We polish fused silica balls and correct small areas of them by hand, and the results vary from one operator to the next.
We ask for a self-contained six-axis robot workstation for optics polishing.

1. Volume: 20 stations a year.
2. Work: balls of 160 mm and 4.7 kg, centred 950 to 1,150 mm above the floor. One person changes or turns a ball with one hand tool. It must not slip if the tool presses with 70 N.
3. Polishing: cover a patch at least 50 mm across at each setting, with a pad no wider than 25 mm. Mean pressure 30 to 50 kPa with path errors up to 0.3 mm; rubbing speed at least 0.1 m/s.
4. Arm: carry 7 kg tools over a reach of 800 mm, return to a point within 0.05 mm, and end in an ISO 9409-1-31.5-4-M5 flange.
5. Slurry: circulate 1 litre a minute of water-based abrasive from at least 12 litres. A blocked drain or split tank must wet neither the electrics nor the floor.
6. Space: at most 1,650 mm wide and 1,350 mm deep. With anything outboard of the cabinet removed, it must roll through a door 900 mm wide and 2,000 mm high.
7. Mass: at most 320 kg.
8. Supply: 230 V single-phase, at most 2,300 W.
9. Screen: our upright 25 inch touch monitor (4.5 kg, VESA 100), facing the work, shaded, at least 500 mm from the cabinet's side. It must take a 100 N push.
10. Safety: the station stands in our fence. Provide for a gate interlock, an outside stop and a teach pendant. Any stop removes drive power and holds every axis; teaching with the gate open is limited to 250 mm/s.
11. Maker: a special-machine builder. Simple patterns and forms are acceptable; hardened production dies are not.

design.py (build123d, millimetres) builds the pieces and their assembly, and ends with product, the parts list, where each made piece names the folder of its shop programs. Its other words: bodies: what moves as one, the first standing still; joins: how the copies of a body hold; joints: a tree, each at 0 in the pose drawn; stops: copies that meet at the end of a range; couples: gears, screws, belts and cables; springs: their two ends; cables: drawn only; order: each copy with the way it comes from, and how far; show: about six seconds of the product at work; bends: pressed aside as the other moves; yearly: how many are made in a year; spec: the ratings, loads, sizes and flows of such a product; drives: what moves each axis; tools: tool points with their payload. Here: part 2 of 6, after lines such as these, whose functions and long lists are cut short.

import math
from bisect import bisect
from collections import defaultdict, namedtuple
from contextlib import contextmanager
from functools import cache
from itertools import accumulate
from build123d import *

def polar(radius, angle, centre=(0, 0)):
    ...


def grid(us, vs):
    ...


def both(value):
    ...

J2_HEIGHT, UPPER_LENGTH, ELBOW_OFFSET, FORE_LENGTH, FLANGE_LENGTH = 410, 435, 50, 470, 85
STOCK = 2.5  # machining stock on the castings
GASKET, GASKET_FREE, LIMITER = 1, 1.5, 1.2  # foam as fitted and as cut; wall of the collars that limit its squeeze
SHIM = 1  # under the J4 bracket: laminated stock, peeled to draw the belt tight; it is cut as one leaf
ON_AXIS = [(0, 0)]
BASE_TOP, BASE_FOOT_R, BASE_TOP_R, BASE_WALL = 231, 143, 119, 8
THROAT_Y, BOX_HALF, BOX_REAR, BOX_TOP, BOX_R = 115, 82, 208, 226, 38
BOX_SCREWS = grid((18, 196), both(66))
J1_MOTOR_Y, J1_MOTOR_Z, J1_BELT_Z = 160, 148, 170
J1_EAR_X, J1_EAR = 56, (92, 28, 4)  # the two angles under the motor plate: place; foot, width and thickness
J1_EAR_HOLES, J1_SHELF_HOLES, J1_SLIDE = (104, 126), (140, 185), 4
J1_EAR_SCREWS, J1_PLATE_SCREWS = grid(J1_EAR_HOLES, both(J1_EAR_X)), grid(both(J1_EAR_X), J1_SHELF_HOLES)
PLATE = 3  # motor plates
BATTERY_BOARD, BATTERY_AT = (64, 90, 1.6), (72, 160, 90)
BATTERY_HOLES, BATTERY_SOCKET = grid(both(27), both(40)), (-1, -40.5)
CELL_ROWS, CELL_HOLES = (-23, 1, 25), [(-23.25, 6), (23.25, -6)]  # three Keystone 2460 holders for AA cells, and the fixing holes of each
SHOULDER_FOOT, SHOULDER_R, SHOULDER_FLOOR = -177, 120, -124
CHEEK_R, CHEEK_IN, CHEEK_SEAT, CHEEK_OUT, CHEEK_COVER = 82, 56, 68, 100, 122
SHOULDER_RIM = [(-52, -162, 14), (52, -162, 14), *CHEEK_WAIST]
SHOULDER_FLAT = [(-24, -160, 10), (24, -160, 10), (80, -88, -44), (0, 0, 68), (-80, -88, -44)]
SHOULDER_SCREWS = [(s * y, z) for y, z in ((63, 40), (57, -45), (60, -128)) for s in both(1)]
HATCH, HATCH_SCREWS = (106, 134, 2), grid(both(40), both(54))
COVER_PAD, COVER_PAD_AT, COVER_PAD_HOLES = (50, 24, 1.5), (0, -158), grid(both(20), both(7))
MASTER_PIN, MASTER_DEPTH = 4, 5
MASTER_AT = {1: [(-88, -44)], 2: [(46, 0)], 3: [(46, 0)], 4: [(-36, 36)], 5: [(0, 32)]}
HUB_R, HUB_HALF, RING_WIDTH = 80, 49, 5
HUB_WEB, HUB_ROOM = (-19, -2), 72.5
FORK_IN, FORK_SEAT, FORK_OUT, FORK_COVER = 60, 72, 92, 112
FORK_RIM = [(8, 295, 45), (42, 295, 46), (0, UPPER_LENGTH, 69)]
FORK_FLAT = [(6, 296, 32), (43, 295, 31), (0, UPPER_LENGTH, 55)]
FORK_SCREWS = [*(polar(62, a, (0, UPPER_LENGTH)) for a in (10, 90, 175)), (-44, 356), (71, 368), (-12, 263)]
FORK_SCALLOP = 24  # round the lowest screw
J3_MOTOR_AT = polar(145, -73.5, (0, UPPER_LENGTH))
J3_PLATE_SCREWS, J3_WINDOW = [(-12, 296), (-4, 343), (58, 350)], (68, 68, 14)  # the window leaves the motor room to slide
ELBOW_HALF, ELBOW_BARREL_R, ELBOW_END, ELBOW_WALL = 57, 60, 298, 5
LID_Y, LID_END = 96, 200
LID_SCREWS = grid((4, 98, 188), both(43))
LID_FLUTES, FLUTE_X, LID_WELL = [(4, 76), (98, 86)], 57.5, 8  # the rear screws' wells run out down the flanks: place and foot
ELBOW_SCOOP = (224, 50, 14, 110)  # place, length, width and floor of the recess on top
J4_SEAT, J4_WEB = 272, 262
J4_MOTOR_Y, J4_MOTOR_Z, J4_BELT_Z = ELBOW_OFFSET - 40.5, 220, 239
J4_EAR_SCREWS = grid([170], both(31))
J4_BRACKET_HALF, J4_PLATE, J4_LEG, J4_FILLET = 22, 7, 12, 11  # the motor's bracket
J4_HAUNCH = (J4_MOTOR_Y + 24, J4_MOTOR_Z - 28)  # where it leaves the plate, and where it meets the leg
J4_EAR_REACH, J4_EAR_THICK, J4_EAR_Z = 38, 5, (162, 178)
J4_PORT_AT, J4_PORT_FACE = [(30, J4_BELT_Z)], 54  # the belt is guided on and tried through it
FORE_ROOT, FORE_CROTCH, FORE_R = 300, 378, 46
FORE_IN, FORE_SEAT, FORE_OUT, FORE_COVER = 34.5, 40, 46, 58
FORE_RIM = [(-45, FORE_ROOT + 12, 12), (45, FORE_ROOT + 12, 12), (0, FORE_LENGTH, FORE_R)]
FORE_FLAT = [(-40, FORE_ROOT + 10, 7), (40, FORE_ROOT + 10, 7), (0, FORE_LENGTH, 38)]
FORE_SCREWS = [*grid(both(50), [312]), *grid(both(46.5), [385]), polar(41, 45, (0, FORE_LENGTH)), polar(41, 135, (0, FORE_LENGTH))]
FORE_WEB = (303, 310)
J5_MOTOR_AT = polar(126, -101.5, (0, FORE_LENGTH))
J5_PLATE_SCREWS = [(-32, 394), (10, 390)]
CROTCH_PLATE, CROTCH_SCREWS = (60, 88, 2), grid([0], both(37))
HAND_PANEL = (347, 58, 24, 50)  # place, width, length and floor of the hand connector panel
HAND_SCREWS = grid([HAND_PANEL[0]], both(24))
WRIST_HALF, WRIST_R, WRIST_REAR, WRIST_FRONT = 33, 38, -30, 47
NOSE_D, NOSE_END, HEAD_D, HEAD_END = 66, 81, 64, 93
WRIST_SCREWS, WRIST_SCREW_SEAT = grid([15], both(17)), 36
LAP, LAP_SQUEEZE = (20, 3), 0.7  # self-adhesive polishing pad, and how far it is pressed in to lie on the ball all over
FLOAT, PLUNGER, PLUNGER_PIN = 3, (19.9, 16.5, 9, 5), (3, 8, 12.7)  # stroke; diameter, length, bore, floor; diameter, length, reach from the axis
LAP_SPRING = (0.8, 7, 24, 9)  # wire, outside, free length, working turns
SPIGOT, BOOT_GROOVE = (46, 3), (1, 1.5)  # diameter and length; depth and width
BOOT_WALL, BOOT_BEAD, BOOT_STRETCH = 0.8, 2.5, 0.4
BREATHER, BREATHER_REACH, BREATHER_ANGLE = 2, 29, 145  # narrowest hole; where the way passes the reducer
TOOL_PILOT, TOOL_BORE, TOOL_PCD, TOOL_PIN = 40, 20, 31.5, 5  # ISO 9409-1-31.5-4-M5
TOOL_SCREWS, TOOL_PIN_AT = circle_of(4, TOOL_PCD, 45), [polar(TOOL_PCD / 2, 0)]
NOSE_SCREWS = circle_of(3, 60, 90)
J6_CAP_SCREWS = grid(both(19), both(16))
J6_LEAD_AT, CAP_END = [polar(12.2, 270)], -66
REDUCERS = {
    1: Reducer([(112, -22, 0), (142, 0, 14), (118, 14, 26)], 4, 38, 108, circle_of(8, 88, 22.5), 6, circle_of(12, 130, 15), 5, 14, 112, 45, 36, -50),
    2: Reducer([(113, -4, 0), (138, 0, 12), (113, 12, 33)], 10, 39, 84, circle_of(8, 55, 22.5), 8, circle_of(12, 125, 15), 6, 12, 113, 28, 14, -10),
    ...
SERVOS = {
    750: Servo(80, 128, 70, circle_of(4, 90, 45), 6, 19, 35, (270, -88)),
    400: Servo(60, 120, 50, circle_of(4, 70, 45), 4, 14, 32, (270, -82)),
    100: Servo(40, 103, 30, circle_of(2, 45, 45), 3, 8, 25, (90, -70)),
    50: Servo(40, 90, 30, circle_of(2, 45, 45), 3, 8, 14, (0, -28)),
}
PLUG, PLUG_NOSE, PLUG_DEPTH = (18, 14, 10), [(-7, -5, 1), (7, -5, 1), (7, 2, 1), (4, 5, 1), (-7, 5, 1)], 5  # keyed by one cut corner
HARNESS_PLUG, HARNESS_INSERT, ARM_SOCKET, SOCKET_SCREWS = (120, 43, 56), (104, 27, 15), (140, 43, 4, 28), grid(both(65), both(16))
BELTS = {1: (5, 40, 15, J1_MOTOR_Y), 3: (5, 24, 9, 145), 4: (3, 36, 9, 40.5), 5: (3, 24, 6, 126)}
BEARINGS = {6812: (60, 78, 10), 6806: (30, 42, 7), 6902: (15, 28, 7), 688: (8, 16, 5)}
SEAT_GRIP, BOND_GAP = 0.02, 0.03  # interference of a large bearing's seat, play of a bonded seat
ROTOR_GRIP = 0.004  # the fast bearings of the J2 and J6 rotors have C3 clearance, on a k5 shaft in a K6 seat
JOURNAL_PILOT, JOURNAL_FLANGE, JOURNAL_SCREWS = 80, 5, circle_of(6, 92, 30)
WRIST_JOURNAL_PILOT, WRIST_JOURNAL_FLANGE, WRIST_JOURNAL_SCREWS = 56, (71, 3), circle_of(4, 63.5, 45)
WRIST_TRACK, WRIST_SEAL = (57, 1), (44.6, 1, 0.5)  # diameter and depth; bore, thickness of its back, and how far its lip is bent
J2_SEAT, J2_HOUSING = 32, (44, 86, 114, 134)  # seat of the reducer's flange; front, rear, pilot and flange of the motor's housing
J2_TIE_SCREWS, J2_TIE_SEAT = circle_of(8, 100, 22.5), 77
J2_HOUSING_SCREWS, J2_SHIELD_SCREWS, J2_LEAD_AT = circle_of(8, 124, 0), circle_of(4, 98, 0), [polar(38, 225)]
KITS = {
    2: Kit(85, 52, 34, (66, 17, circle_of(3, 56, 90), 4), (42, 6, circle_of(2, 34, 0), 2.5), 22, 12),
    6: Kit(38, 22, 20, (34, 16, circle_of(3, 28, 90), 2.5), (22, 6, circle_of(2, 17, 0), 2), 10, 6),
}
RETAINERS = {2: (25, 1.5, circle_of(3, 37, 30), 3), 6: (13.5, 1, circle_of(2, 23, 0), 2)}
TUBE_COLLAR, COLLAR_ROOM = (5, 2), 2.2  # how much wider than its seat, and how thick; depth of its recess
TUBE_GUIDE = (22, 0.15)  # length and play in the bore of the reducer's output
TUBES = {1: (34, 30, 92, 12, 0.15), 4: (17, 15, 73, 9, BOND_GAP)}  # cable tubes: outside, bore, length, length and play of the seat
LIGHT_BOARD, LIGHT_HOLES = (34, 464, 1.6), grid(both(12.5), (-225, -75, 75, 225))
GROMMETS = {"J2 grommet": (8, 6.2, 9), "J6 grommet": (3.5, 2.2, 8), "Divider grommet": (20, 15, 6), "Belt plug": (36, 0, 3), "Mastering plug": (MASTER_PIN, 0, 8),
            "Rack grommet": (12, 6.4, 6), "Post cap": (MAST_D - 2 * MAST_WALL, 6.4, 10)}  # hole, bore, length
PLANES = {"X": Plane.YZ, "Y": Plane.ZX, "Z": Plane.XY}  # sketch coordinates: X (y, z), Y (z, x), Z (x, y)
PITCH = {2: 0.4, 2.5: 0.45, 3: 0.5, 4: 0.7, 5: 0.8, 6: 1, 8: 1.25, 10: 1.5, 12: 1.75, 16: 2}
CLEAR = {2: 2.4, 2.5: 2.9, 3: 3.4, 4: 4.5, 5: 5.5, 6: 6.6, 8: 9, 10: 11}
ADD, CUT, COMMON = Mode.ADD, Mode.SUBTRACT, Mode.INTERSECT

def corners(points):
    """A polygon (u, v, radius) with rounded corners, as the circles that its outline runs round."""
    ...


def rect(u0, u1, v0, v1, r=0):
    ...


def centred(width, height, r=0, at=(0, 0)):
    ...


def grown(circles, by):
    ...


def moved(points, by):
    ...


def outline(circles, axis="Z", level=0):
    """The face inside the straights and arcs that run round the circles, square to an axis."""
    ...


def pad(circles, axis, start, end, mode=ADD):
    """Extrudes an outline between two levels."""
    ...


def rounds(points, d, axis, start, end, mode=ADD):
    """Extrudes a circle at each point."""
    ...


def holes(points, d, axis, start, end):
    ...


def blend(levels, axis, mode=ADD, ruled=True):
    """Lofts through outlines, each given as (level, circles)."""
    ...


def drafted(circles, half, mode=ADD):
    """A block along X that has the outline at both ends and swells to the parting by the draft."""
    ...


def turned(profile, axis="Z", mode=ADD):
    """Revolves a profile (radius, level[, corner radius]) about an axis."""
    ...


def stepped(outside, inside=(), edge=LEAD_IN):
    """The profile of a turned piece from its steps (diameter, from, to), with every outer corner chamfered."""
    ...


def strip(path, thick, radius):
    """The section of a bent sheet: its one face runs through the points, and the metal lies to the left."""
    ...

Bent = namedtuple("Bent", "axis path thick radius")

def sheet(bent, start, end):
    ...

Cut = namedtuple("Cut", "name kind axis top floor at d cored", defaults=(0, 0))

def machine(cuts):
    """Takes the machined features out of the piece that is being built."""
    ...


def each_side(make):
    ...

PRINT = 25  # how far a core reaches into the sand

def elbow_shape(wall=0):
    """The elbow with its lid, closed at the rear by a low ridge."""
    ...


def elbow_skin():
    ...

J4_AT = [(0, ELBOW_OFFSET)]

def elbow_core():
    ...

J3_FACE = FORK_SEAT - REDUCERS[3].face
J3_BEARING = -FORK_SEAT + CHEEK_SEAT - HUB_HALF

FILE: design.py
ELBOW_CUTS = [
    *each_side(lambda s: [Cut("barrel face", "seat", "X", s * (ELBOW_HALF + STOCK + 1), s * ELBOW_HALF, ON_AXIS, 2 * ELBOW_BARREL_R + 3, 90 if s > 0 else 66)]),
    Cut("J3 output face", "seat", "X", 48, 45, ON_AXIS, 80),
    Cut("J3 output pilot", "bore", "X", 45, J3_FACE, ON_AXIS, REDUCERS[3].out_d),
    Cut("J3 output holes", "drill", "X", J3_FACE, 30, REDUCERS[3].out_screws, 6.6),
    Cut("bearing shoulder", "seat", "X", -ELBOW_HALF, -38, ON_AXIS, 73, 67),
    Cut("bearing seat", "bore", "X", -ELBOW_HALF, J3_BEARING + BEARINGS[6812][2], ON_AXIS, BEARINGS[6812][1] - SEAT_GRIP, 73),
    Cut("J3 screw seats", "flat", "X", 30, 33, REDUCERS[3].out_screws, 12),
    Cut("J3 mastering hole", "ream", "X", -ELBOW_HALF, MASTER_DEPTH - ELBOW_HALF, MASTER_AT[3], MASTER_PIN),
    Cut("belt port face", "seat", "X", ELBOW_HALF, J4_PORT_FACE, J4_PORT_AT, GROMMETS["Belt plug"][0] + 6),
    Cut("belt port", "seat", "X", J4_PORT_FACE, J4_PORT_FACE - 8, J4_PORT_AT, GROMMETS["Belt plug"][0]),
    Cut("lid step", "step", "Y", LID_Y + 26, LID_Y + STOCK + 1, rect(LID_END - 10, LID_END, -60, 60)),
    Cut("lid face", "step", "Y", LID_Y + STOCK + 1, LID_Y, rect(-70, LID_END, -60, 60)),
    Cut("recess", "pocket", "Y", ELBOW_SCOOP[3] + 8, ELBOW_SCOOP[3], [(ELBOW_SCOOP[0], s * (ELBOW_SCOOP[1] - ELBOW_SCOOP[2]) / 2, ELBOW_SCOOP[2] / 2) for s in both(1)]),
    *(Cut("flutes", "seat", "Y", LID_Y, foot, grid([z], both(FLUTE_X)), LID_WELL) for z, foot in LID_FLUTES),
    Cut("lid and bracket threads", "tap", "Y", LID_Y, LID_Y - 9, LID_SCREWS + J4_EAR_SCREWS, 4),
    Cut("end face", "face", "Z", ELBOW_END + STOCK + 1, ELBOW_END, centred(124, 128, 20, J4_AT[0])),
    Cut("J4 mastering hole", "ream", "Z", ELBOW_END, ELBOW_END - MASTER_DEPTH, moved(MASTER_AT[4], J4_AT[0]), MASTER_PIN),
    Cut("J4 reducer seat", "seat", "Z", J4_SEAT + STOCK + 1, J4_SEAT, J4_AT, 83, 58),
    Cut("J4 reducer pilot", "bore", "Z", J4_SEAT, J4_WEB - 1, J4_AT, REDUCERS[4].pilot, REDUCERS[4].pilot - 2 * STOCK),
    Cut("J4 reducer threads", "thru", "Z", J4_SEAT, J4_WEB - 0.5, moved(REDUCERS[4].screws, J4_AT[0]), 3),
]


@cache
def make_elbow():
    with BuildPart() as elbow:
        add(elbow_skin())
        add(elbow_core(), mode=CUT)
        machine(ELBOW_CUTS)
    return elbow.part


J5_AT = [(0, FORE_LENGTH)]


@cache
def forearm_skin():
    with BuildPart() as skin:
        drafted(grown([*moved(FORE_RIM[:2], (0, -PRINT)), FORE_RIM[2]], -0.4), FORE_OUT + STOCK + 15)
    return skin.part


@cache
def forearm_core():
    pocket = [*moved(grown(FORE_RIM[:2], -5), (0, 7)), (0, FORE_LENGTH, FORE_R - 4.5)]
    with BuildPart() as core:
        pad(pocket, "X", -FORE_OUT - 5, FORE_OUT + 5)
        pad(rect(-70, 70, FORE_CROTCH - 6, 530), "X", -FORE_IN - 5, FORE_IN + 5, CUT)
        pad(rect(HAND_PANEL[3] - 8, 70, FORE_WEB[1], 380), "X", -33, 33, CUT)  # the connector's pad runs on into the root web, which feeds it
        for side in both(1):
            rounds(J5_AT, 70, "X", side * FORE_IN, side * (FORE_SEAT + 2), CUT)
            rounds(FORE_SCREWS, 9, "X", side * (FORE_IN - 4), side * (FORE_OUT + 6), CUT)
            pad(rect(-70, 70, 260, 530), "X", side * (FORE_OUT + STOCK), side * 80)
        rounds(J5_PLATE_SCREWS, 13, "X", FORE_IN, FORE_SEAT + 2, CUT)
        pad(rect(FORE_CROTCH, 540, -FORE_IN, FORE_IN, 2), "Y", -70, 70)
        rounds(ON_AXIS, 54, "Z", FORE_CROTCH - 12, FORE_CROTCH + 1)
        rounds(J5_AT, REDUCERS[5].pilot - 2 * STOCK, "X", 0, FORE_OUT)
        rounds(J5_AT, WRIST_JOURNAL_PILOT - 2 * STOCK, "X", 0, -FORE_OUT)
        pad(centred(160, 160), "Z", 260, FORE_ROOT - STOCK)
    return core.part


FOREARM_CUTS = [
    Cut("root face", "face", "Z", FORE_ROOT - STOCK - 1, FORE_ROOT, centred(104, 124)),
    Cut("J4 output pilot", "bore", "Z", FORE_ROOT, FORE_WEB[0], ON_AXIS, REDUCERS[4].out_d),
    Cut("cable tube collar", "seat", "Z", FORE_WEB[0], FORE_WEB[0] + COLLAR_ROOM, ON_AXIS, TUBES[4][0] + TUBE_COLLAR[0] + 0.5),
    Cut("cable tube seat", "ream", "Z", FORE_WEB[0], FORE_WEB[1] + 3, ON_AXIS, TUBES[4][0]),
    Cut("J4 output holes", "drill", "Z", FORE_WEB[0], FORE_WEB[1] + 3, REDUCERS[4].out_screws, 4.5),
    *each_side(lambda s: [
        Cut("cover face", "face", "X", s * (FORE_OUT + STOCK + 1), s * FORE_OUT, grown(FORE_RIM, 8)),
        Cut("J5 seat", "seat", "X", s * (FORE_SEAT + 3), s * FORE_SEAT, J5_AT, 72, 38),
        Cut("cover threads", "tap", "X", s * FORE_OUT, s * (FORE_OUT - 7), FORE_SCREWS, 3)]),
    Cut("J5 reducer pilot", "bore", "X", FORE_SEAT, FORE_IN - 1, J5_AT, REDUCERS[5].pilot, REDUCERS[5].pilot - 2 * STOCK),
    Cut("J5 reducer threads", "thru", "X", FORE_SEAT, FORE_IN - 0.5, moved(REDUCERS[5].screws, J5_AT[0]), 3),
    Cut("motor plate pads", "seat", "X", FORE_SEAT + 3, FORE_SEAT, J5_PLATE_SCREWS, 16),
    Cut("motor plate threads", "thru", "X", FORE_SEAT, FORE_IN - 0.5, J5_PLATE_SCREWS, 4),
    Cut("journal pilot", "bore", "X", -FORE_SEAT, -FORE_IN + 1, J5_AT, WRIST_JOURNAL_PILOT, WRIST_JOURNAL_PILOT - 2 * STOCK),
    Cut("journal threads", "thru", "X", -FORE_SEAT, -FORE_IN + 0.5, moved(WRIST_JOURNAL_SCREWS, J5_AT[0]), 3),
    Cut("J4 mastering hole", "ream", "Z", FORE_ROOT, FORE_WEB[1] + 3, MASTER_AT[4], MASTER_PIN),
    Cut("J5 mastering hole", "ream", "X", -FORE_SEAT, -FORE_IN + 0.5, moved(MASTER_AT[5], J5_AT[0]), MASTER_PIN),
    Cut("connector recess", "pocket", "Y", 58, HAND_PANEL[3], centred(HAND_PANEL[2] + 1, HAND_PANEL[1] + 1, 4.5, (HAND_PANEL[0], 0))),
    Cut("connector opening", "pocket", "Y", HAND_PANEL[3], HAND_PANEL[3] - 9, centred(14, 36, 4.5, (HAND_PANEL[0], 0))),
    Cut("connector threads", "thru", "Y", HAND_PANEL[3], HAND_PANEL[3] - 8.5, HAND_SCREWS, 3),
    Cut("J4 screw seats", "flat", "Z", FORE_CROTCH + 1, FORE_WEB[1], REDUCERS[4].out_screws, 16),
    Cut("crotch plate threads", "thru", "Z", FORE_CROTCH, FORE_CROTCH - 6.5, CROTCH_SCREWS, 3),
]


@cache
def make_forearm():
    with BuildPart() as forearm:
        add(forearm_skin())
        add(forearm_core(), mode=CUT)
        machine(FOREARM_CUTS)
    return forearm.part


# ================================================================ arm covers and gaskets
def between(a, b, share):
    return [tuple(p + (q - p) * share for p, q in zip(c, d)) for c, d in zip(a, b)]


def side_cover(rim, flat, start, end, screws, m, wall, seat, scallop=0):
    """A crowned cover that rises along X from its rim to a flat, with sunk screws; the last may sit in a scallop."""
    with BuildPart() as room:
        blend([(start - 1, grown(rim, -wall)), (start + (end - start) * 0.4, grown(between(rim, flat, 0.3), -wall)), (end - wall, grown(flat, -wall / 2))], "X", ruled=False)
        rounds(screws, 2 * m + 4, "X", start - 2, end, CUT)
        if scallop:
            rounds(screws[-1:], scallop + 2 * wall, "X", start - 2, end, CUT)
    with BuildPart() as cover:
        blend([(start, rim), (start + (end - start) * 0.55, between(rim, flat, 0.33)), (end, flat)], "X", ruled=False)
        add(room.part, mode=CUT)
        rounds(screws, CLEAR[m] + 2 * LIMITER, "X", start - GASKET, start + 0.5)
        holes(screws, CLEAR[m], "X", start - GASKET, end)
        holes(screws, 2 * m, "X", start + seat, end + 1)
        if scallop:
            holes(screws[-1:], scallop, "X", start + seat, end + 1)
    return cover.part


def gasket(rim, screws, m, width):
    with BuildPart() as opening:
        pad(grown(rim, -width), "Z", 0, GASKET_FREE)
        for p in screws:
            edge = outline(rim).outer_wire().closest_points(Vector(*p))[0]
            pad([(*p, m + 2.5), (edge.X, edge.Y, m + 2.5)], "Z", 0, GASKET_FREE, CUT)
    with BuildPart() as ring:
        pad(rim, "Z", 0, GASKET_FREE)
        add(opening.part, mode=CUT)
        holes(screws, CLEAR[m] + 2 * LIMITER + 0.6, "Z", 0, GASKET_FREE)
    return ring.part


COVER_SEAT, FORE_COVER_SEAT, ROLL_RING = 3, 2, 1


@cache
def make_shoulder_cover():
    width, height, rise = COVER_PAD
    with BuildPart() as cover:
        add(side_cover(SHOULDER_RIM, SHOULDER_FLAT, CHEEK_OUT + GASKET, CHEEK_COVER, SHOULDER_SCREWS, 4, 3, COVER_SEAT))
        pad(centred(width, height, 5, COVER_PAD_AT), "X", CHEEK_COVER - 1, CHEEK_COVER + rise)
        holes(moved(COVER_PAD_HOLES, COVER_PAD_AT), 4, "X", CHEEK_COVER - 1, CHEEK_COVER + rise)
    return cover.part


@cache
def make_shoulder_gasket():
    return gasket(SHOULDER_RIM, SHOULDER_SCREWS, 4, 5)


@cache
def make_fork_cover_right():
    return side_cover(FORK_RIM, FORK_FLAT, FORK_OUT + GASKET, FORK_COVER, FORK_SCREWS, 4, 3, COVER_SEAT, FORK_SCALLOP)


@cache
def make_fork_cover_left():
    with BuildPart() as cover:
        add(make_fork_cover_right())
        mirror(about=Plane.YZ, mode=Mode.REPLACE)
    return cover.part


@cache
def make_fork_gasket():
    return gasket(FORK_RIM, FORK_SCREWS, 4, 4.5)


@cache
def make_forearm_cover():
    return side_cover(FORE_RIM, FORE_FLAT, FORE_OUT + GASKET, FORE_COVER, FORE_SCREWS, 3, 2.5, FORE_COVER_SEAT)


@cache
def make_forearm_gasket():
    return gasket(FORE_RIM, FORE_SCREWS, 3, 4)


LID_SEAT = LID_Y + 7


@cache
def make_elbow_lid():
    with BuildPart() as room:
        add(elbow_shape(3))
        for z, x in LID_SCREWS:
            pad([(z, x, 7.5), (z, math.copysign(FLUTE_X, x), 7.5)], "Y", LID_Y - 4, 140, CUT)
    with BuildPart() as lid:
        add(elbow_shape())
        pad(rect(-99, LID_END - 0.5, -70, 70), "Y", LID_Y, 150, COMMON)
        add(room.part, mode=CUT)
        holes(LID_SCREWS, CLEAR[4], "Y", LID_Y, 140)
        holes(LID_SCREWS, LID_WELL, "Y", LID_SEAT, 140)
        for z, x in LID_SCREWS[:2] + LID_SCREWS[3:5]:
            flute = (z, math.copysign(FLUTE_X, x))
            pad([(z, x, LID_WELL / 2), (*flute, LID_WELL / 2)], "Y", LID_SEAT, 140, CUT)
            holes([flute], LID_WELL, "Y", LID_Y, LID_SEAT)
    return lid.part


BOX_SEAT = THROAT_Y + 12


@cache
def make_base_cover():
    board_x, board_y, board_z = BATTERY_AT
    posts = [(board_y + u, board_z + v) for u, v in BATTERY_HOLES]
    with BuildPart() as cover:
        for wall, mode in ((0, ADD), (3, CUT)):
            shape = grown(corners([(0.5, -BOX_HALF, 14), (0.5, BOX_HALF, 14), (BOX_TOP, BOX_HALF, BOX_R), (BOX_TOP, -BOX_HALF, BOX_R)]), -wall)
            box = pad(shape, "Y", THROAT_Y, BOX_REAR - wall, Mode.PRIVATE).solid()
            add(box.fillet(12 - wall, box.faces().sort_by(Axis.Y)[-1].edges()), mode=mode)
        rounds(BOX_SCREWS, 15, "Y", THROAT_Y, BOX_REAR - 2)
        for z, x in BOX_SCREWS:
            pad(rect(z - 2, z + 2, x, math.copysign(BOX_HALF - 2, x)), "Y", THROAT_Y, BOX_REAR - 12)
        holes(BOX_SCREWS, CLEAR[4], "Y", THROAT_Y, BOX_REAR)
        holes(BOX_SCREWS, 9, "Y", BOX_SEAT, BOX_REAR + 1)
        rounds(posts, 8, "X", board_x, BOX_HALF - 2)
        holes(posts, 2.3, "X", board_x, BOX_HALF - 1.6)
    return cover.part


@cache
def make_hatch():
    with BuildPart() as hatch:
        pad(centred(*HATCH[:2], 20), "Z", 0, HATCH[2])
        holes(HATCH_SCREWS, CLEAR[4], "Z", 0, HATCH[2])
    return hatch.part


@cache
def make_crotch_plate():
    with BuildPart() as plate:
        pad(centred(*CROTCH_PLATE[:2], 10), "Z", 0, CROTCH_PLATE[2])
        holes(CROTCH_SCREWS, CLEAR[3], "Z", 0, CROTCH_PLATE[2])
    return plate.part


def washer(outside, bore, thick):
    with BuildPart() as ring:
        rounds(ON_AXIS, outside, "Z", 0, thick)
        holes(ON_AXIS, bore, "Z", 0, thick)
    return ring.part


@cache
def make_shoulder_ring():
    return washer(2 * HUB_R, 2 * HUB_ROOM, RING_WIDTH)


@cache
def make_elbow_ring():
    return washer(114, 100, 1.5)


@cache
def make_waist_seal():
    """A foam wiper, squeezed by a third."""
    return washer(184, 168, (J2_HEIGHT + SHOULDER_FOOT - BASE_TOP) * GASKET_FREE / GASKET)


@cache
def make_roll_ring():
    """Like the rings at J2 and J3 it narrows the gap and touches one side only; the reducer has its own seal."""
    with BuildPart() as ring:
        pad(centred(108, 112, 30), "Z", 0, ROLL_RING)
        holes(ON_AXIS, 90, "Z", 0, ROLL_RING)
        holes(MASTER_AT[4], CLEAR[MASTER_PIN], "Z", 0, ROLL_RING)
    return ring.part


# ================================================================ joint parts that are turned, milled or cut
def journal_profile(pilot, flange, wall, neck, bearing, bore, thick):
    """From the seat of its flange inward: a pilot in the cheek, a neck, the bearing's seat. The ring finds its own place on it, since the reducer locates the link."""
    d, _, width = BEARINGS[bearing]
    return stepped([(flange, -thick, 0), (pilot, 0, wall), (d + 4, wall, neck - 0.6), (d - BOND_GAP, neck - 0.6, neck + width)], [(bore, -thick, neck + width)])


JOURNAL = journal_profile(JOURNAL_PILOT - 0.03, 103, CHEEK_SEAT - CHEEK_IN - 0.5, CHEEK_SEAT - HUB_HALF, 6812, 50, JOURNAL_FLANGE)
JOURNAL_CUTS = [Cut("screw holes", "drill", "Z", -JOURNAL_FLANGE, 0.5, JOURNAL_SCREWS, 5.5), Cut("way for the mastering pin", "drill", "Z", -JOURNAL_FLANGE, 0.5, MASTER_AT[2], CLEAR[MASTER_PIN])]
TRACK_X = WRIST_HALF - WRIST_TRACK[1]
WRIST_JOURNAL = journal_profile(WRIST_JOURNAL_PILOT - 0.03, WRIST_JOURNAL_FLANGE[0], FORE_SEAT - FORE_IN, FORE_SEAT - TRACK_X, 6806, 24, WRIST_JOURNAL_FLANGE[1])
WRIST_JOURNAL_CUTS = [
    Cut("screw holes", "drill", "Z", -WRIST_JOURNAL_FLANGE[1], 0.5, WRIST_JOURNAL_SCREWS, CLEAR[3]),
    Cut("way for the mastering pin", "drill", "Z", -WRIST_JOURNAL_FLANGE[1], 0.5, MASTER_AT[5], CLEAR[MASTER_PIN]),
]


def lathe_piece(profile, cuts=(), grooves=()):
    with BuildPart() as piece:
        turned(profile)
        for section in grooves:
            turned(section, mode=CUT)
        machine(cuts)
    return piece.part


@cache
def make_journal():
    return lathe_piece(JOURNAL, JOURNAL_CUTS)


@cache
def make_wrist_journal():
    return lathe_piece(WRIST_JOURNAL, WRIST_JOURNAL_CUTS)


@cache
def make_wrist_seal():
    """As moulded. Its back covers the face of the reducer's case or of the journal, and it comes out with these."""
    bore, back, bent = WRIST_SEAL
    inner, outer, tip = bore / 2, WRIST_JOURNAL_PILOT / 2, FORE_IN - TRACK_X + bent
    return lathe_piece([(inner, 0), (outer, 0), (outer, back), (inner + 2, back), (outer - 0.5, tip - 0.9), (outer - 0.5, tip), (outer - 1, tip), (inner, back + 0.4)])


def tube_profile(joint):
    """It is guided in the reducer's output and in the link, which turn together, and stands 1 clear of the fast input all round."""
    (d, bore, length, seat, play), (wider, thick), (guide, guide_play) = TUBES[joint], TUBE_COLLAR, TUBE_GUIDE
    return stepped([(d, -length, -guide), (REDUCERS[joint].bore - guide_play, -guide, 0), (d + wider, 0, thick), (d - play, thick, seat)], [(bore, -length, seat)], 0.3)


@cache
def make_waist_tube():
    return lathe_piece(tube_profile(1))


@cache
def make_roll_tube():
    return lathe_piece(tube_profile(4))


# J2 drive, along the joint's axis from the middle of the shoulder
J2_STATOR, J2_FLANGE, J2_SHIELD = J2_HOUSING[0] + 4, CHEEK_SEAT + 6, J2_HOUSING[1] + 7
J2_SHOULDER = KITS[2].stator - 2  # the stator's iron stops on it, and its windings stand 2 clear at both ends
MOTOR_ADAPTER = stepped([(REDUCERS[2].case[1][0], J2_SEAT, J2_HOUSING[0]), (J2_SHOULDER - 0.03, J2_HOUSING[0], J2_HOUSING[0] + 2)], [(REDUCERS[2].pilot + 0.03, J2_SEAT, J2_SEAT + 4.2), (74, J2_SEAT + 4.2, J2_HOUSING[0] + 2)])
MOTOR_ADAPTER_CUTS = [
    Cut("reducer threads", "thru", "Z", J2_HOUSING[0], J2_SEAT, REDUCERS[2].screws, REDUCERS[2].m),
    Cut("housing threads", "thru", "Z", J2_HOUSING[0], J2_SEAT + 4, J2_TIE_SCREWS, 5),
]
MOTOR_HOUSING = stepped([(J2_HOUSING[2] - 0.1, J2_HOUSING[0], CHEEK_SEAT), (J2_HOUSING[3], CHEEK_SEAT, J2_FLANGE), (J2_HOUSING[2], J2_FLANGE, J2_HOUSING[1])],
                        [(J2_SHOULDER, J2_HOUSING[0], J2_STATOR + 3), (KITS[2].stator + BOND_GAP, J2_STATOR + 3, J2_HOUSING[1])])
MOTOR_HOUSING_CUTS = [
    Cut("tie screw seats", "flat", "Z", J2_HOUSING[1], J2_TIE_SEAT, J2_TIE_SCREWS, 9.5),
    Cut("tie screw holes", "drill", "Z", J2_TIE_SEAT, J2_HOUSING[0] - 0.5, J2_TIE_SCREWS, 5.5),
    Cut("flange holes", "drill", "Z", J2_FLANGE, CHEEK_SEAT - 0.5, J2_HOUSING_SCREWS, 5.5),
    Cut("end shield threads", "tap", "Z", J2_HOUSING[1], J2_HOUSING[1] - 9, J2_SHIELD_SCREWS, 4),
]
END_SHIELD = stepped([(KITS[2].stator, J2_HOUSING[1] - 2, J2_HOUSING[1]), (108, J2_HOUSING[1], J2_SHIELD)], [(BEARINGS[6902][1] - ROTOR_GRIP, J2_HOUSING[1] - 2, J2_SHIELD - 2), (24, J2_SHIELD - 2, J2_SHIELD)])
END_SHIELD_CUTS = [
    Cut("screw holes", "drill", "Z", J2_SHIELD, J2_HOUSING[1] - 0.5, J2_SHIELD_SCREWS, 4.5),
    Cut("lead hole", "drill", "Z", J2_SHIELD, J2_HOUSING[1] - 2.5, J2_LEAD_AT, GROMMETS["J2 grommet"][0]),
    Cut("brake threads", "thru", "Z", J2_SHIELD, J2_HOUSING[1] - 2.5, KITS[2].brake[2], 4),
    Cut("retainer threads", "thru", "Z", J2_SHIELD, J2_HOUSING[1] - 2.5, *RETAINERS[2][2:]),
]
J2_BRAKE_END = J2_SHIELD + KITS[2].brake[1]


def shaft_flat(d):
    """How far from the axis the flat lies that carries a shaft's torque."""
    return d / 2 - (1 if 10 < d < 15 else 0.5)


def flat(name, d, start, end):
    return Cut(f"flat for the {name}", "pocket", "Y", d / 2 + 0.5, shaft_flat(d) - BOND_GAP, rect(start, end, *both(d / 2 + 3), 3.5))

J2_STEPS = [(REDUCERS[2].bore - BOND_GAP, J2_HOUSING[0] - 20, J2_HOUSING[0] - 2), (KITS[2].seat - BOND_GAP, J2_HOUSING[0] - 2, J2_HOUSING[1] - 5), (18, J2_HOUSING[1] - 5, J2_HOUSING[1] - 2),
            (BEARINGS[6902][0] + ROTOR_GRIP, J2_HOUSING[1] - 2, J2_SHIELD - 1), (KITS[2].shaft - BOND_GAP, J2_SHIELD - 1, J2_BRAKE_END + 4)]
J2_FLATS = [flat("wave generator", REDUCERS[2].bore, J2_HOUSING[0] - 24, J2_HOUSING[0] - 3), flat("brake", KITS[2].shaft, J2_SHIELD, J2_SHIELD + 25)]


@cache
def make_motor_adapter():
    """The reducer is wider than the cheek's bore, so it goes into the hub on this ring, and the motor is bolted to the ring from outside."""
    return lathe_piece(MOTOR_ADAPTER, MOTOR_ADAPTER_CUTS)


@cache
def make_motor_housing():
    return lathe_piece(MOTOR_HOUSING, MOTOR_HOUSING_CUTS)


@cache
def make_end_shield():
    return lathe_piece(END_SHIELD, END_SHIELD_CUTS)


def retainer(joint, circles):
    bore, thick, screws, m = RETAINERS[joint]
    with BuildPart() as plate:
        pad(circles, "Z", 0, thick)
        holes(ON_AXIS, bore, "Z", 0, thick)
        holes(screws, CLEAR[m], "Z", 0, thick)
    return plate.part


@cache
def make_shoulder_retainer():
    return retainer(2, [(0, 0, 23)])


@cache
def make_wrist_retainer():
    right, left = RETAINERS[6][2]
    return retainer(6, [(*right, 3), (0, 0, 9.3), (*left, 3), (0, 0, 9.3)])


@cache
def make_shoulder_shaft():
    return lathe_piece(stepped(J2_STEPS), J2_FLATS)


# Wrist and J6 drive, along the tool's axis from J5
J5_FACE = FORE_SEAT - REDUCERS[5].face
WRIST_SIDE = corners([(-WRIST_HALF, WRIST_FRONT, 0), (-WRIST_R, 0, 60), (-24, WRIST_REAR, 4), (24, WRIST_REAR, 4), (WRIST_R, 0, 60), (WRIST_HALF, WRIST_FRONT, 0)][::-1])
WRIST_SECTION = centred(2 * WRIST_HALF, 2 * WRIST_R + 2, 7)
J6_STATOR = WRIST_FRONT - 4 - KITS[6].length
J6_ROOM, J5_SCREW_SEAT = 32, 16.5  # the seat lies beyond the motor's bore, so the heads bear all round
WRIST_CUTS = [
    *each_side(lambda s: [Cut("seal track", "seat", "X", s * WRIST_HALF, s * TRACK_X, ON_AXIS, WRIST_TRACK[0])]),
    Cut("J5 output pilot", "bore", "X", TRACK_X, J5_FACE, ON_AXIS, REDUCERS[5].out_d),
    Cut("J5 output holes", "drill", "X", J5_FACE, 14, REDUCERS[5].out_screws, 4.5),
    Cut("cable room", "seat", "X", -TRACK_X, J5_SCREW_SEAT, ON_AXIS, 38),
    Cut("bearing seat", "bore", "X", -TRACK_X, BEARINGS[6806][2] - TRACK_X, ON_AXIS, BEARINGS[6806][1] - SEAT_GRIP, 38),
    Cut("J5 mastering hole", "ream", "X", -WRIST_HALF, MASTER_DEPTH - WRIST_HALF, MASTER_AT[5], MASTER_PIN),
    Cut("rotor room", "seat", "Z", WRIST_FRONT, 8, ON_AXIS, J6_ROOM),
    Cut("stator seat", "bore", "Z", WRIST_FRONT, J6_STATOR, ON_AXIS, KITS[6].stator + BOND_GAP, J6_ROOM),
    Cut("J6 reducer threads", "tap", "Z", WRIST_FRONT, WRIST_FRONT - 8, REDUCERS[6].screws, 3),
    Cut("nose ring threads", "tap", "Z", WRIST_FRONT, WRIST_FRONT - 7, NOSE_SCREWS, 2.5),
    Cut("breather", "drill", "Z", WRIST_FRONT, 8, [polar(BREATHER_REACH - BREATHER, BREATHER_ANGLE)], 2 * BREATHER),
    Cut("end shield pilot", "bore", "Z", WRIST_REAR, 9, ON_AXIS, J6_ROOM),
    Cut("end shield threads", "tap", "Z", WRIST_REAR, WRIST_REAR + 7, J6_CAP_SCREWS, 3),
    Cut("front screw seats", "flat", "Y", WRIST_R, WRIST_SCREW_SEAT, WRIST_SCREWS, 8),
    Cut("front threads", "tap", "Y", WRIST_SCREW_SEAT, WRIST_SCREW_SEAT - 7.5, WRIST_SCREWS, 4),
]


@cache
def make_wrist_housing():
    with BuildPart() as housing:
        pad(WRIST_SIDE, "X", -WRIST_HALF, WRIST_HALF)
        pad(WRIST_SECTION, "Z", WRIST_REAR, WRIST_FRONT, COMMON)
        machine(WRIST_CUTS)
    return housing.part


J6_SHIELD = WRIST_REAR - 5
J6_BRAKE_END = J6_SHIELD - KITS[6].brake[1]
WRIST_SHIELD = stepped([(56, J6_SHIELD, WRIST_REAR), (J6_ROOM - 0.03, WRIST_REAR, WRIST_REAR + 3)], [(13, J6_SHIELD, WRIST_REAR - 2), (BEARINGS[688][1] - ROTOR_GRIP, WRIST_REAR - 2, WRIST_REAR + 3)], 0.3)
WRIST_SHIELD_CUTS = [
    Cut("screw holes", "drill", "Z", J6_SHIELD, WRIST_REAR + 0.5, J6_CAP_SCREWS, 3.4),
    Cut("lead hole", "drill", "Z", J6_SHIELD, WRIST_REAR + 3.5, J6_LEAD_AT, GROMMETS["J6 grommet"][0]),
    Cut("brake threads", "thru", "Z", J6_SHIELD, WRIST_REAR + 3.5, KITS[6].brake[2], 2.5),
    Cut("retainer threads", "thru", "Z", J6_SHIELD, WRIST_REAR + 3.5, *RETAINERS[6][2:]),
]
J6_BAR = 10.5
J6_STEPS = [(KITS[6].shaft - BOND_GAP, J6_BRAKE_END - 4, WRIST_REAR - 3), (BEARINGS[688][0] + ROTOR_GRIP, WRIST_REAR - 3, WRIST_REAR + 3), (J6_BAR, WRIST_REAR + 3, J6_STATOR + 3),
            (KITS[6].seat - BOND_GAP, J6_STATOR + 3, WRIST_FRONT - 2), (REDUCERS[6].bore - BOND_GAP, WRIST_FRONT - 2, WRIST_FRONT + 8)]
J6_FLATS = [flat("wave generator", REDUCERS[6].bore, WRIST_FRONT - 1, WRIST_FRONT + 12), flat("brake", KITS[6].shaft, J6_BRAKE_END - 8, J6_SHIELD)]
J6_FACE = WRIST_FRONT + REDUCERS[6].face
TOOL_FLANGE = stepped([(TOOL_PILOT - 0.02, J6_FACE - 2, FLANGE_LENGTH)], [(REDUCERS[6].out_d + 0.03, J6_FACE - 2, J6_FACE), (0, J6_FACE, FLANGE_LENGTH - 9), (TOOL_BORE, FLANGE_LENGTH - 9, FLANGE_LENGTH)])
TOOL_FLANGE_CUTS = [
    Cut("output screw holes", "drill", "Z", FLANGE_LENGTH - 9, J6_FACE - 0.5, REDUCERS[6].out_screws, 3.4),
    Cut("tool threads", "tap", "Z", FLANGE_LENGTH, FLANGE_LENGTH - 8.5, TOOL_SCREWS, 5),
    Cut("pin hole", "ream", "Z", FLANGE_LENGTH, FLANGE_LENGTH - 7, TOOL_PIN_AT, TOOL_PIN),
    Cut("breather", "drill", "Y", TOOL_PILOT / 2, TOOL_BORE / 2 - 1, [(FLANGE_LENGTH - 7.8, 0)], BREATHER),
]
LIP_SEAL = (TOOL_PILOT, 52, 5)
LIP_SEAL_SEAT = NOSE_END - LIP_SEAL[2]
NOSE_RING = stepped([(NOSE_D, WRIST_FRONT, NOSE_END)], [(55.03, WRIST_FRONT, J6_FACE), (44, J6_FACE, LIP_SEAL_SEAT), (LIP_SEAL[1], LIP_SEAL_SEAT, NOSE_END)])
NOSE_RING_CUTS = [
    Cut("screw seats", "flat", "Z", NOSE_END, NOSE_END - 3, NOSE_SCREWS, 4.8),
    Cut("screw holes", "drill", "Z", NOSE_END - 3, WRIST_FRONT - 0.5, NOSE_SCREWS, 2.9),
    Cut("breather flute", "seat", "Z", WRIST_FRONT, WRIST_FRONT + REDUCERS[6].grip + BREATHER, [polar(BREATHER_REACH - 7, BREATHER_ANGLE)], 14),
]


def groove(d, start):
    """The profile of a groove for the boot, in a diameter."""
    depth, width = BOOT_GROOVE
    return [(d / 2 - depth, start), (d / 2, start), (d / 2, start + width), (d / 2 - depth, start + width)]


HEAD_SHOULDER, HEAD_SEAT = HEAD_END - SPIGOT[1], HEAD_END - 5
HEAD = [(TOOL_BORE / 2, FLANGE_LENGTH + 0.3), (TOOL_BORE / 2 + 0.3, FLANGE_LENGTH), (TOOL_PILOT / 2 + 0.01, FLANGE_LENGTH), (TOOL_PILOT / 2 + 0.01, NOSE_END + 1.5), (TOOL_PILOT / 2 + 0.5, NOSE_END + 1),
        (HEAD_D / 2 - 0.5, NOSE_END + 1), (HEAD_D / 2, NOSE_END + 1.5), (HEAD_D / 2, HEAD_SHOULDER - 2), (HEAD_D / 2 - 2, HEAD_SHOULDER), (SPIGOT[0] / 2, HEAD_SHOULDER),
        (SPIGOT[0] / 2, HEAD_END - 0.5), (SPIGOT[0] / 2 - 0.5, HEAD_END), (TOOL_BORE / 2 + 0.3, HEAD_END), (TOOL_BORE / 2, HEAD_END - 0.3)]
HEAD_GROOVE = groove(SPIGOT[0], HEAD_SHOULDER)
# The plunger's pin runs in a keyway of the head, which drives it round; the keyway's floor and the flange's face stop it.
# With boot and head taken off, the plunger slides out at the back to be cleaned
KEYWAY_END = FLANGE_LENGTH + FLOAT + PLUNGER_PIN[0]
KEYWAY, PLUNGER_PIN_AT = [(0, -y, PLUNGER_PIN[0] / 2 + 0.05) for y in (TOOL_BORE / 2 - 1, PLUNGER_PIN[2] + 0.3)], (KEYWAY_END - PLUNGER_PIN[0] / 2, 0)
HEAD_CUTS = [
    Cut("screw seats", "flat", "Z", HEAD_END, HEAD_SEAT, TOOL_SCREWS, 9),
    Cut("screw holes", "drill", "Z", HEAD_SEAT, FLANGE_LENGTH - 0.5, TOOL_SCREWS, 5.5),
    Cut("pin hole", "ream", "Z", FLANGE_LENGTH, FLANGE_LENGTH + 4.5, TOOL_PIN_AT, TOOL_PIN + 0.05),  # blind, so that the pin cannot drop on the work
    Cut("keyway", "pocket", "Z", FLANGE_LENGTH, KEYWAY_END, KEYWAY),
]
PLUNGER_BACK = FLANGE_LENGTH - 2.5
PLUNGER_END = PLUNGER_BACK + PLUNGER[1]
SPRING_SEATS = (FLANGE_LENGTH - 9, PLUNGER_END - PLUNGER[3])
PLUNGER_PROFILE = stepped([(PLUNGER[0], PLUNGER_BACK, PLUNGER_END)], [(PLUNGER[2], PLUNGER_BACK, SPRING_SEATS[1]), (0, SPRING_SEATS[1], PLUNGER_END)], 0.3)
PLUNGER_GROOVE = groove(PLUNGER[0], HEAD_END + FLOAT + 0.5)
PLUNGER_CUTS = [
    flat("air", PLUNGER[0], PLUNGER_BACK - 4, PLUNGER_GROOVE[0][1] + 0.5),
    Cut("pin hole", "ream", "Y", TOOL_BORE / 2, -TOOL_BORE / 2 - 0.5, [PLUNGER_PIN_AT], PLUNGER_PIN[0] - 0.02),  # through both walls, so that the pin can be driven out
]


@cache
def make_wrist_shield():
    return lathe_piece(WRIST_SHIELD, WRIST_SHIELD_CUTS)


@cache
def make_wrist_shaft():
    return lathe_piece(stepped(J6_STEPS, edge=0.3), J6_FLATS)


@cache
def make_tool_flange():
    return lathe_piece(TOOL_FLANGE, TOOL_FLANGE_CUTS)


@cache
def make_nose_ring():
    return lathe_piece(NOSE_RING, NOSE_RING_CUTS)


@cache
def make_head():
    return lathe_piece(HEAD, HEAD_CUTS, [HEAD_GROOVE])


@cache
def make_plunger():
    return lathe_piece(PLUNGER_PROFILE, PLUNGER_CUTS, [PLUNGER_GROOVE])


BOOT_R, BOOT_END = SPIGOT[0] / 2 + 0.1 + BOOT_WALL, PLUNGER_GROOVE[2][1] - 0.2
BOOT_FOLD = [(BOOT_R, HEAD_SHOULDER + 1), (BOOT_R, HEAD_END + 1.3), (BOOT_R - 3.5, BOOT_END - 1.3), (BOOT_R - 6.5, BOOT_END - 2.2), (BOOT_R - 10.5, BOOT_END), (PLUNGER[0] / 2 + 0.5, BOOT_END)]


@cache
def make_boot():
    """A soft cone with one fold, between two beads; over the stroke it adds less than 1 N."""
    with BuildPart() as boot:
        for (r, start), *_, (_, end) in (HEAD_GROOVE, PLUNGER_GROOVE):
            turned([(r - BOOT_STRETCH, start, 0.5), (r + BOOT_BEAD, start, 0.5), (r + BOOT_BEAD, end, 0.5), (r - BOOT_STRETCH, end, 0.5)])
        revolve(Plane.XZ * outline(strip(BOOT_FOLD, BOOT_WALL, 0.5)), Axis.Z)
    return boot.part


@cache
def make_lap_spring():
    """As fitted, between the floors of flange and plunger."""
    wire, outside, _, turns = LAP_SPRING
    rise = SPRING_SEATS[1] - SPRING_SEATS[0] - wire
    with BuildPart() as spring:
        with BuildLine():
            coil = Helix(rise / (turns + 1), rise, (outside - wire) / 2, (0, 0, wire / 2))
        with BuildSketch(Plane(coil @ 0, z_dir=coil % 0)):
            Circle(wire / 2)
        sweep(is_frenet=True)
    return spring.part


@cache
def make_lap():
    with BuildPart() as lap:
        rounds(ON_AXIS, LAP[0], "Z", 0, LAP[1])
    return lap.part


CAP_FLANGE = 3
CAP_SCREWS, SHIELD_SCREWS = J6_CAP_SCREWS[1:3], J6_CAP_SCREWS[::3]  # two clamp the shield itself, so the cap comes off alone


@cache
def make_wrist_cap():
    with BuildPart() as cap:
        turned([(0, CAP_END), (21.5, CAP_END, 5), (21.5, J6_SHIELD - CAP_FLANGE), (28, J6_SHIELD - CAP_FLANGE, 1), (28, J6_SHIELD), (19.5, J6_SHIELD), (19.5, CAP_END + 2, 3), (0, CAP_END + 2)])
        holes(CAP_SCREWS, CLEAR[3], "Z", J6_SHIELD - CAP_FLANGE, J6_SHIELD)
        for x, y in SHIELD_SCREWS:
            pad([(x, y, 3.2), (1.3 * x, 1.3 * y, 3.2)], "Z", J6_SHIELD - CAP_FLANGE, J6_SHIELD, CUT)
    return cap.part


def motor_holes(watts, at, axis, start, end):
    servo = SERVOS[watts]
    holes([at], servo.pilot + 0.3, axis, start, end)
    holes(moved(servo.screws, at), CLEAR[servo.m], axis, start, end)


def slots(points, d, length, angle, axis, start, end):
    for p in points:
        pad([(*polar(s * length / 2, angle, p), d / 2) for s in both(1)], axis, start, end, CUT)


J4_EAR_Y, J1_SHELF_END = LID_Y + SHIM, J1_MOTOR_Y + 41
J1_BRACKET = Bent("X", [(J1_SHELF_END, J1_MOTOR_Z), (THROAT_Y, J1_MOTOR_Z), (THROAT_Y, J1_EAR[0])], J1_EAR[2], J1_EAR[2])


@cache
def make_waist_bracket():
    with BuildPart() as bracket:
        sheet(J1_BRACKET, *both(J1_EAR[1] / 2))
        holes(grid(J1_EAR_HOLES, [0]), CLEAR[6], "Y", THROAT_Y, THROAT_Y + J1_EAR[2])
        holes(grid([0], J1_SHELF_HOLES), CLINCH[6][1], "Z", J1_MOTOR_Z - J1_EAR[2], J1_MOTOR_Z)
    return bracket.part


@cache
def make_waist_motor_plate():
    """It is slid in to take the belt, drawn out until that is tight, and then screwed down."""
    with BuildPart() as plate:
        pad(centred(2 * J1_EAR_X + J1_EAR[1], 2 * (J1_SHELF_END - J1_MOTOR_Y), 4, (0, J1_MOTOR_Y)), "Z", 0, PLATE)
        motor_holes(750, (0, J1_MOTOR_Y), "Z", 0, PLATE)
        slots(J1_PLATE_SCREWS, CLEAR[6], J1_SLIDE, 90, "Z", 0, PLATE)
    return plate.part


@cache
def make_roll_shim():
    (z, _), _ = J4_EAR_SCREWS
    with BuildPart() as shim:
        pad(centred(16, 12, 2, (z, 0)), "Z", 0, SHIM)
        holes([(z, 0)], CLEAR[4], "Z", 0, SHIM)
    return shim.part


@cache
def make_elbow_motor_plate():
    with BuildPart() as plate:
        lugs = [(*p, 4.5) for p in moved(SERVOS[400].screws, J3_MOTOR_AT)]
        pad([(*J3_PLATE_SCREWS[0], 9), lugs[2], lugs[3], lugs[0], (*J3_PLATE_SCREWS[2], 9), (*J3_PLATE_SCREWS[1], 9)], "Z", 0, PLATE)
        motor_holes(400, J3_MOTOR_AT, "Z", 0, PLATE)
        slots(J3_PLATE_SCREWS, CLEAR[5], 3, -73.5, "Z", 0, PLATE)
    return plate.part


J4_TOP, J4_FRONT, J4_FOOT = J4_EAR_Y + J4_EAR_THICK, J4_MOTOR_Z + J4_PLATE, J4_MOTOR_Y - 21
ROLL_BRACKET_SIDE = corners([(J4_TOP, J4_EAR_Z[0], 0), (J4_TOP, J4_FRONT, 3), (J4_FOOT, J4_FRONT, 0), (J4_FOOT, J4_MOTOR_Z, 0),
                             (J4_HAUNCH[0], J4_MOTOR_Z, J4_FILLET), (J4_TOP - J4_LEG, J4_HAUNCH[1], J4_FILLET), (J4_TOP - J4_LEG, J4_EAR_Z[0], 0)])
ROLL_BRACKET_EAR = rect(J4_EAR_Y, J4_TOP, *J4_EAR_Z)
ROLL_BRACKET_CUTS = [
    Cut("motor pilot", "seat", "Z", J4_MOTOR_Z, J4_FRONT + 0.5, [(0, J4_MOTOR_Y)], SERVOS[100].pilot + 0.3),
    Cut("cable way", "seat", "Z", J4_HAUNCH[1], J4_FRONT + 0.5, J4_AT, 24),
    Cut("motor screw holes", "drill", "Z", J4_MOTOR_Z, J4_FRONT + 0.5, moved(SERVOS[100].screws, (0, J4_MOTOR_Y)), CLEAR[SERVOS[100].m]),
    Cut("ear holes", "drill", "Y", J4_TOP, J4_EAR_Y - 0.5, J4_EAR_SCREWS, CLEAR[4]),
]


@cache
def make_roll_bracket():
    """A milled angle, which holds the J4 motor parallel to the reducer against the pull of their short belt"""
    with BuildPart() as bracket:
        pad(ROLL_BRACKET_SIDE, "X", *both(J4_BRACKET_HALF))
        pad(ROLL_BRACKET_EAR, "X", *both(J4_EAR_REACH))
        machine(ROLL_BRACKET_CUTS)
    return bracket.part


@cache
def make_wrist_motor_plate():
    (y, z), (a, b) = J5_MOTOR_AT, J5_PLATE_SCREWS
    with BuildPart() as plate:
        pad([(y - 15.5, z - 15.5, 6), (y + 15.5, z - 15.5, 6), (*b, 8), (*a, 8), (y - 15.5, z + 15.5, 6)], "Z", 0, PLATE)
        motor_holes(50, J5_MOTOR_AT, "Z", 0, PLATE)
        slots(J5_PLATE_SCREWS, CLEAR[4], 2, -101.5, "Z", 0, PLATE)
    return plate.part


def bare_board(size, points):
    with BuildPart() as board:
        pad(centred(*size[:2]), "Z", 0, size[2])
        holes(points, 3.2, "Z", 0, size[2])
    return board.part


@cache
def make_battery_board():
    with BuildPart() as board:
        add(bare_board(BATTERY_BOARD, BATTERY_HOLES))
        holes([p for y in CELL_ROWS for p in moved(CELL_HOLES, (0, y))], 2.65, "Z", 0, BATTERY_BOARD[2])
    return board.part


@cache
def make_light_board():
    return bare_board(LIGHT_BOARD, LIGHT_HOLES)


# ================================================================ bought parts of the arm
def female(points, m, start, end, axis="Z"):
    plane = PLANES[axis]
    return [{"male": False, "d": m, "pitch": PITCH[m], "from": list(plane.from_local_coords((*p, start))), "to": list(plane.from_local_coords((*p, end)))} for p in points]


OUTPUT_THREAD, SERVO_THREAD = 14, 9


def output_thread(joint):
    unit = REDUCERS[joint]
    return unit.face, max(unit.face - OUTPUT_THREAD, unit.output + 1)


@cache
def make_reducer_case(joint):
    unit = REDUCERS[joint]
    (_, start, _), (_, _, end) = unit.case[0], unit.case[-1]
    with BuildPart() as case:
        turned(stepped(unit.case, [(unit.shaft + 0.1, start, unit.output - 0.1), (unit.out_d + 0.1, unit.output - 0.1, end)]))
        holes(unit.screws, CLEAR[unit.m], "Z", 0, unit.grip)
    return case.part


@cache
def make_reducer_output(joint):
    unit = REDUCERS[joint]
    with BuildPart() as output:
        turned(stepped([(unit.out_d, unit.output, unit.face)], [(unit.bore, unit.output, unit.face)] if joint in TUBES else ()))
        holes(unit.out_screws, unit.out_m, "Z", *output_thread(joint))
    return output.part


def d_bore(d, start, end):
    """Fills a bore up to its shaft's flat."""
    pad(rect(*both(d / 2 - 1), shaft_flat(d), d / 2 + 0.2), "Z", start, end)


@cache
def make_reducer_input(joint):
    unit = REDUCERS[joint]
    end = unit.shaft_end
    with BuildPart() as shaft:
        turned(stepped([(unit.shaft, end, unit.output - 0.2)], [(unit.bore, end, unit.output - 0.2)] if unit.bore else (), 0.3))
        if joint in BELTS:
            pad(rect(shaft_flat(unit.shaft), 30, -15, 15), "Z", end, end + BELTS[joint][2] + 3, CUT)
        else:
            d_bore(unit.bore, end + 2, unit.output - 0.6)
    return shaft.part


def socket_of(watts):
    """The mouth of a motor's socket, with z outward and x along the motor."""
    servo = SERVOS[watts]
    return Rot(0, 0, servo.socket[0]) * Pos(servo.side / 2, 0, servo.socket[1]) * Rot(0, 90, 0)


@cache
def make_motor_plug():
    with BuildPart() as plug:
        pad(centred(*PLUG[:2], 2), "Z", 0, PLUG[2])
        pad(grown(corners(PLUG_NOSE), 0.02), "Z", -PLUG_DEPTH, 0)
    return plug.part


@cache
def make_servo_case(watts):
    servo = SERVOS[watts]
    with BuildPart() as case:
        pad(centred(servo.side, servo.side, servo.side / 14), "Z", -SERVO_THREAD - 1, 0)
        pad(centred(servo.side, servo.side, servo.side / 4), "Z", -servo.length * 0.8, -SERVO_THREAD - 1)
        rounds(ON_AXIS, servo.side - 3, "Z", -servo.length, -servo.length * 0.8)  # encoder
        rounds(ON_AXIS, servo.pilot, "Z", 0, 2.5)
        rounds(ON_AXIS, 2 * servo.side * 0.65 if watts == 400 else 3 * servo.side, "Z", -servo.length, 3, COMMON)
        holes(ON_AXIS, servo.shaft + 0.1, "Z", -servo.length * 0.7, 3)
        holes(servo.screws, servo.m, "Z", -SERVO_THREAD - 1, 0)
        add(socket_of(watts) * pad(corners(PLUG_NOSE), "Z", -PLUG_DEPTH, 1, Mode.PRIVATE), mode=CUT)
    return case.part


@cache
def make_servo_shaft(watts):
    servo = SERVOS[watts]
    with BuildPart() as shaft:
        turned(stepped([(servo.shaft, -servo.length * 0.7 + 0.1, servo.reach)], edge=0.3))
        pad(rect(shaft_flat(servo.shaft), 30, -15, 15), "Z", 4, servo.reach, CUT)
    return shaft.part


def pulley_size(joint):
    """Radius over the teeth, depth of the teeth, and half the width between the flanges."""
    pitch, teeth, width, _ = BELTS[joint]
    return round(pitch * teeth / math.tau - pitch * 0.12, 2), pitch * 0.38, width / 2 + 0.5


SET_SCREWS = {1: (5, 6), 3: (4, 8), 4: (3, 3), 5: (3, 5)}  # thread and length


@cache
def make_pulley(joint, bore, flanges=both(1)):
    """A motor's pulley has one flange only, on the motor's side, so that the belt slides on."""
    (r, depth, half), teeth = pulley_size(joint), BELTS[joint][1]
    with BuildPart() as pulley:
        pad(corners([(*polar(r - low * depth, (k + share) * 360 / teeth), 0) for k in range(teeth) for share, low in ((0.2, 1), (0.33, 0), (0.67, 0), (0.8, 1))]), "Z", -half, half)
        for side in flanges:
            rounds(ON_AXIS, 2 * r + 4, "Z", side * half, side * (half + 0.8))
        holes(ON_AXIS, bore + 0.02, "Z", -half - 1, half + 1)
        holes(ON_AXIS, SET_SCREWS[joint][0], "X", 0, r + 1)
    return pulley.part


@cache
def make_belt(joint):
    (r, _, _), (pitch, _, width, centres) = pulley_size(joint), BELTS[joint]
    with BuildPart() as belt:
        pad([(0, 0, r + pitch * 0.35), (centres, 0, r + pitch * 0.35)], "Z", -width / 2, width / 2)
        pad([(0, 0, r), (centres, 0, r)], "Z", -width, width, CUT)
    return belt.part


@cache
def make_bearing_ring(number, outer):
    bore, outside, width = BEARINGS[number]
    split = bore + 0.32 * (outside - bore)
    return lathe_piece(stepped([(outside if outer else split, 0, width)], [(split + 0.06 if outer else bore, 0, width)], 0.3))


@cache
def make_stator(joint):
    kit = KITS[joint]
    return lathe_piece(stepped([(kit.stator - 6, 0, 3), (kit.stator, 3, kit.length - 3), (kit.stator - 6, kit.length - 3, kit.length)] if joint == 2 else [(kit.stator, 0, kit.length)], [(kit.gap + 0.5, 0, kit.length)]))


@cache
def make_rotor(joint):
    kit = KITS[joint]
    return lathe_piece(stepped([(kit.gap - 0.5, 3, kit.length - 3)], [(kit.seat, 3, kit.length - 3)]))


@cache
def make_brake(joint):
    kit = KITS[joint]
    d, length, screws, m = kit.brake
    with BuildPart() as brake:
        turned(stepped([(d, 0, length)], [(d * 0.62, 0, 5.2), (kit.shaft + 3, 5.2, length)]))
        holes(screws, CLEAR[m], "Z", 0, length)
        holes(kit.encoder[2], kit.encoder[3], "Z", length - 6, length)
        if joint == 6:
            holes(J6_LEAD_AT, 3, "Z", 0, length)
    return brake.part


@cache
def make_brake_disc(joint):
    """The hub is fast on the shaft, and the disc floats on its splines; the two are drawn as one"""
    kit = KITS[joint]
    with BuildPart() as disc:
        turned(stepped([(kit.brake[0] * 0.62 - 0.2, 1, 5)], [(kit.shaft, 1, 5)], 0.3))
        d_bore(kit.shaft, 1.4, 4.6)
    return disc.part


@cache
def make_encoder(joint):
    kit = KITS[joint]
    d, length, screws, m = kit.encoder
    with BuildPart() as encoder:
        turned(stepped([(d, 0, length)], edge=0.3))
        holes(ON_AXIS, kit.shaft + 6.2, "Z", 0, 4.5)
        holes(screws, CLEAR[m], "Z", 0, length)
    return encoder.part


@cache
def make_encoder_disc(joint):
    return lathe_piece(stepped([(KITS[joint].shaft + 6, 0.3, 4)], [(KITS[joint].shaft, 0.3, 4)], 0.3))


@cache
def make_lip_seal():
    bore, outside, width = LIP_SEAL
    return lathe_piece([(bore / 2, 0), (outside / 2, 0), (outside / 2, width), (outside / 2 - 2, width), (outside / 2 - 2, 1.5), (bore / 2, 1.5)])


@cache
def make_hand_panel():
    with BuildPart() as panel:
        pad(centred(HAND_PANEL[2], HAND_PANEL[1], 4), "Z", 0, 2)
        pad(centred(13, 35, 4), "Z", -6, 0)
        rounds(grid([-5.5], (-15, -5, 5, 15)), 8, "Z", 2, 8)  # air fittings
        rounds(grid([5.5], both(10)), 10, "Z", 2, 7)  # signal sockets
        holes(grid([-5.5], (-15, -5, 5, 15)), 4, "Z", 2, 8)
        holes(grid([5.5], both(10)), 7, "Z", 3, 7)
        holes(moved(HAND_SCREWS, (-HAND_PANEL[0], 0)), CLEAR[3], "Z", 0, 2)
    return panel.part


@cache
def make_harness_plug():
    """The arm's harness ends in it; it passes the deck's window and the J1 belt end first."""
    with BuildPart() as plug:
        pad(centred(*HARNESS_PLUG[:2], 6), "Z", 0, HARNESS_PLUG[2])
        pad(grown(harness_insert(), 0.02), "Z", -HARNESS_INSERT[2], 0)
    return plug.part


def harness_insert():
    """Keyed by one cut corner."""
    x, y = HARNESS_INSERT[0] / 2, HARNESS_INSERT[1] / 2
    return corners([(-x, -y, 1), (x, -y, 1), (x, y - 5, 1), (x - 5, y, 1), (-x, y, 1)])
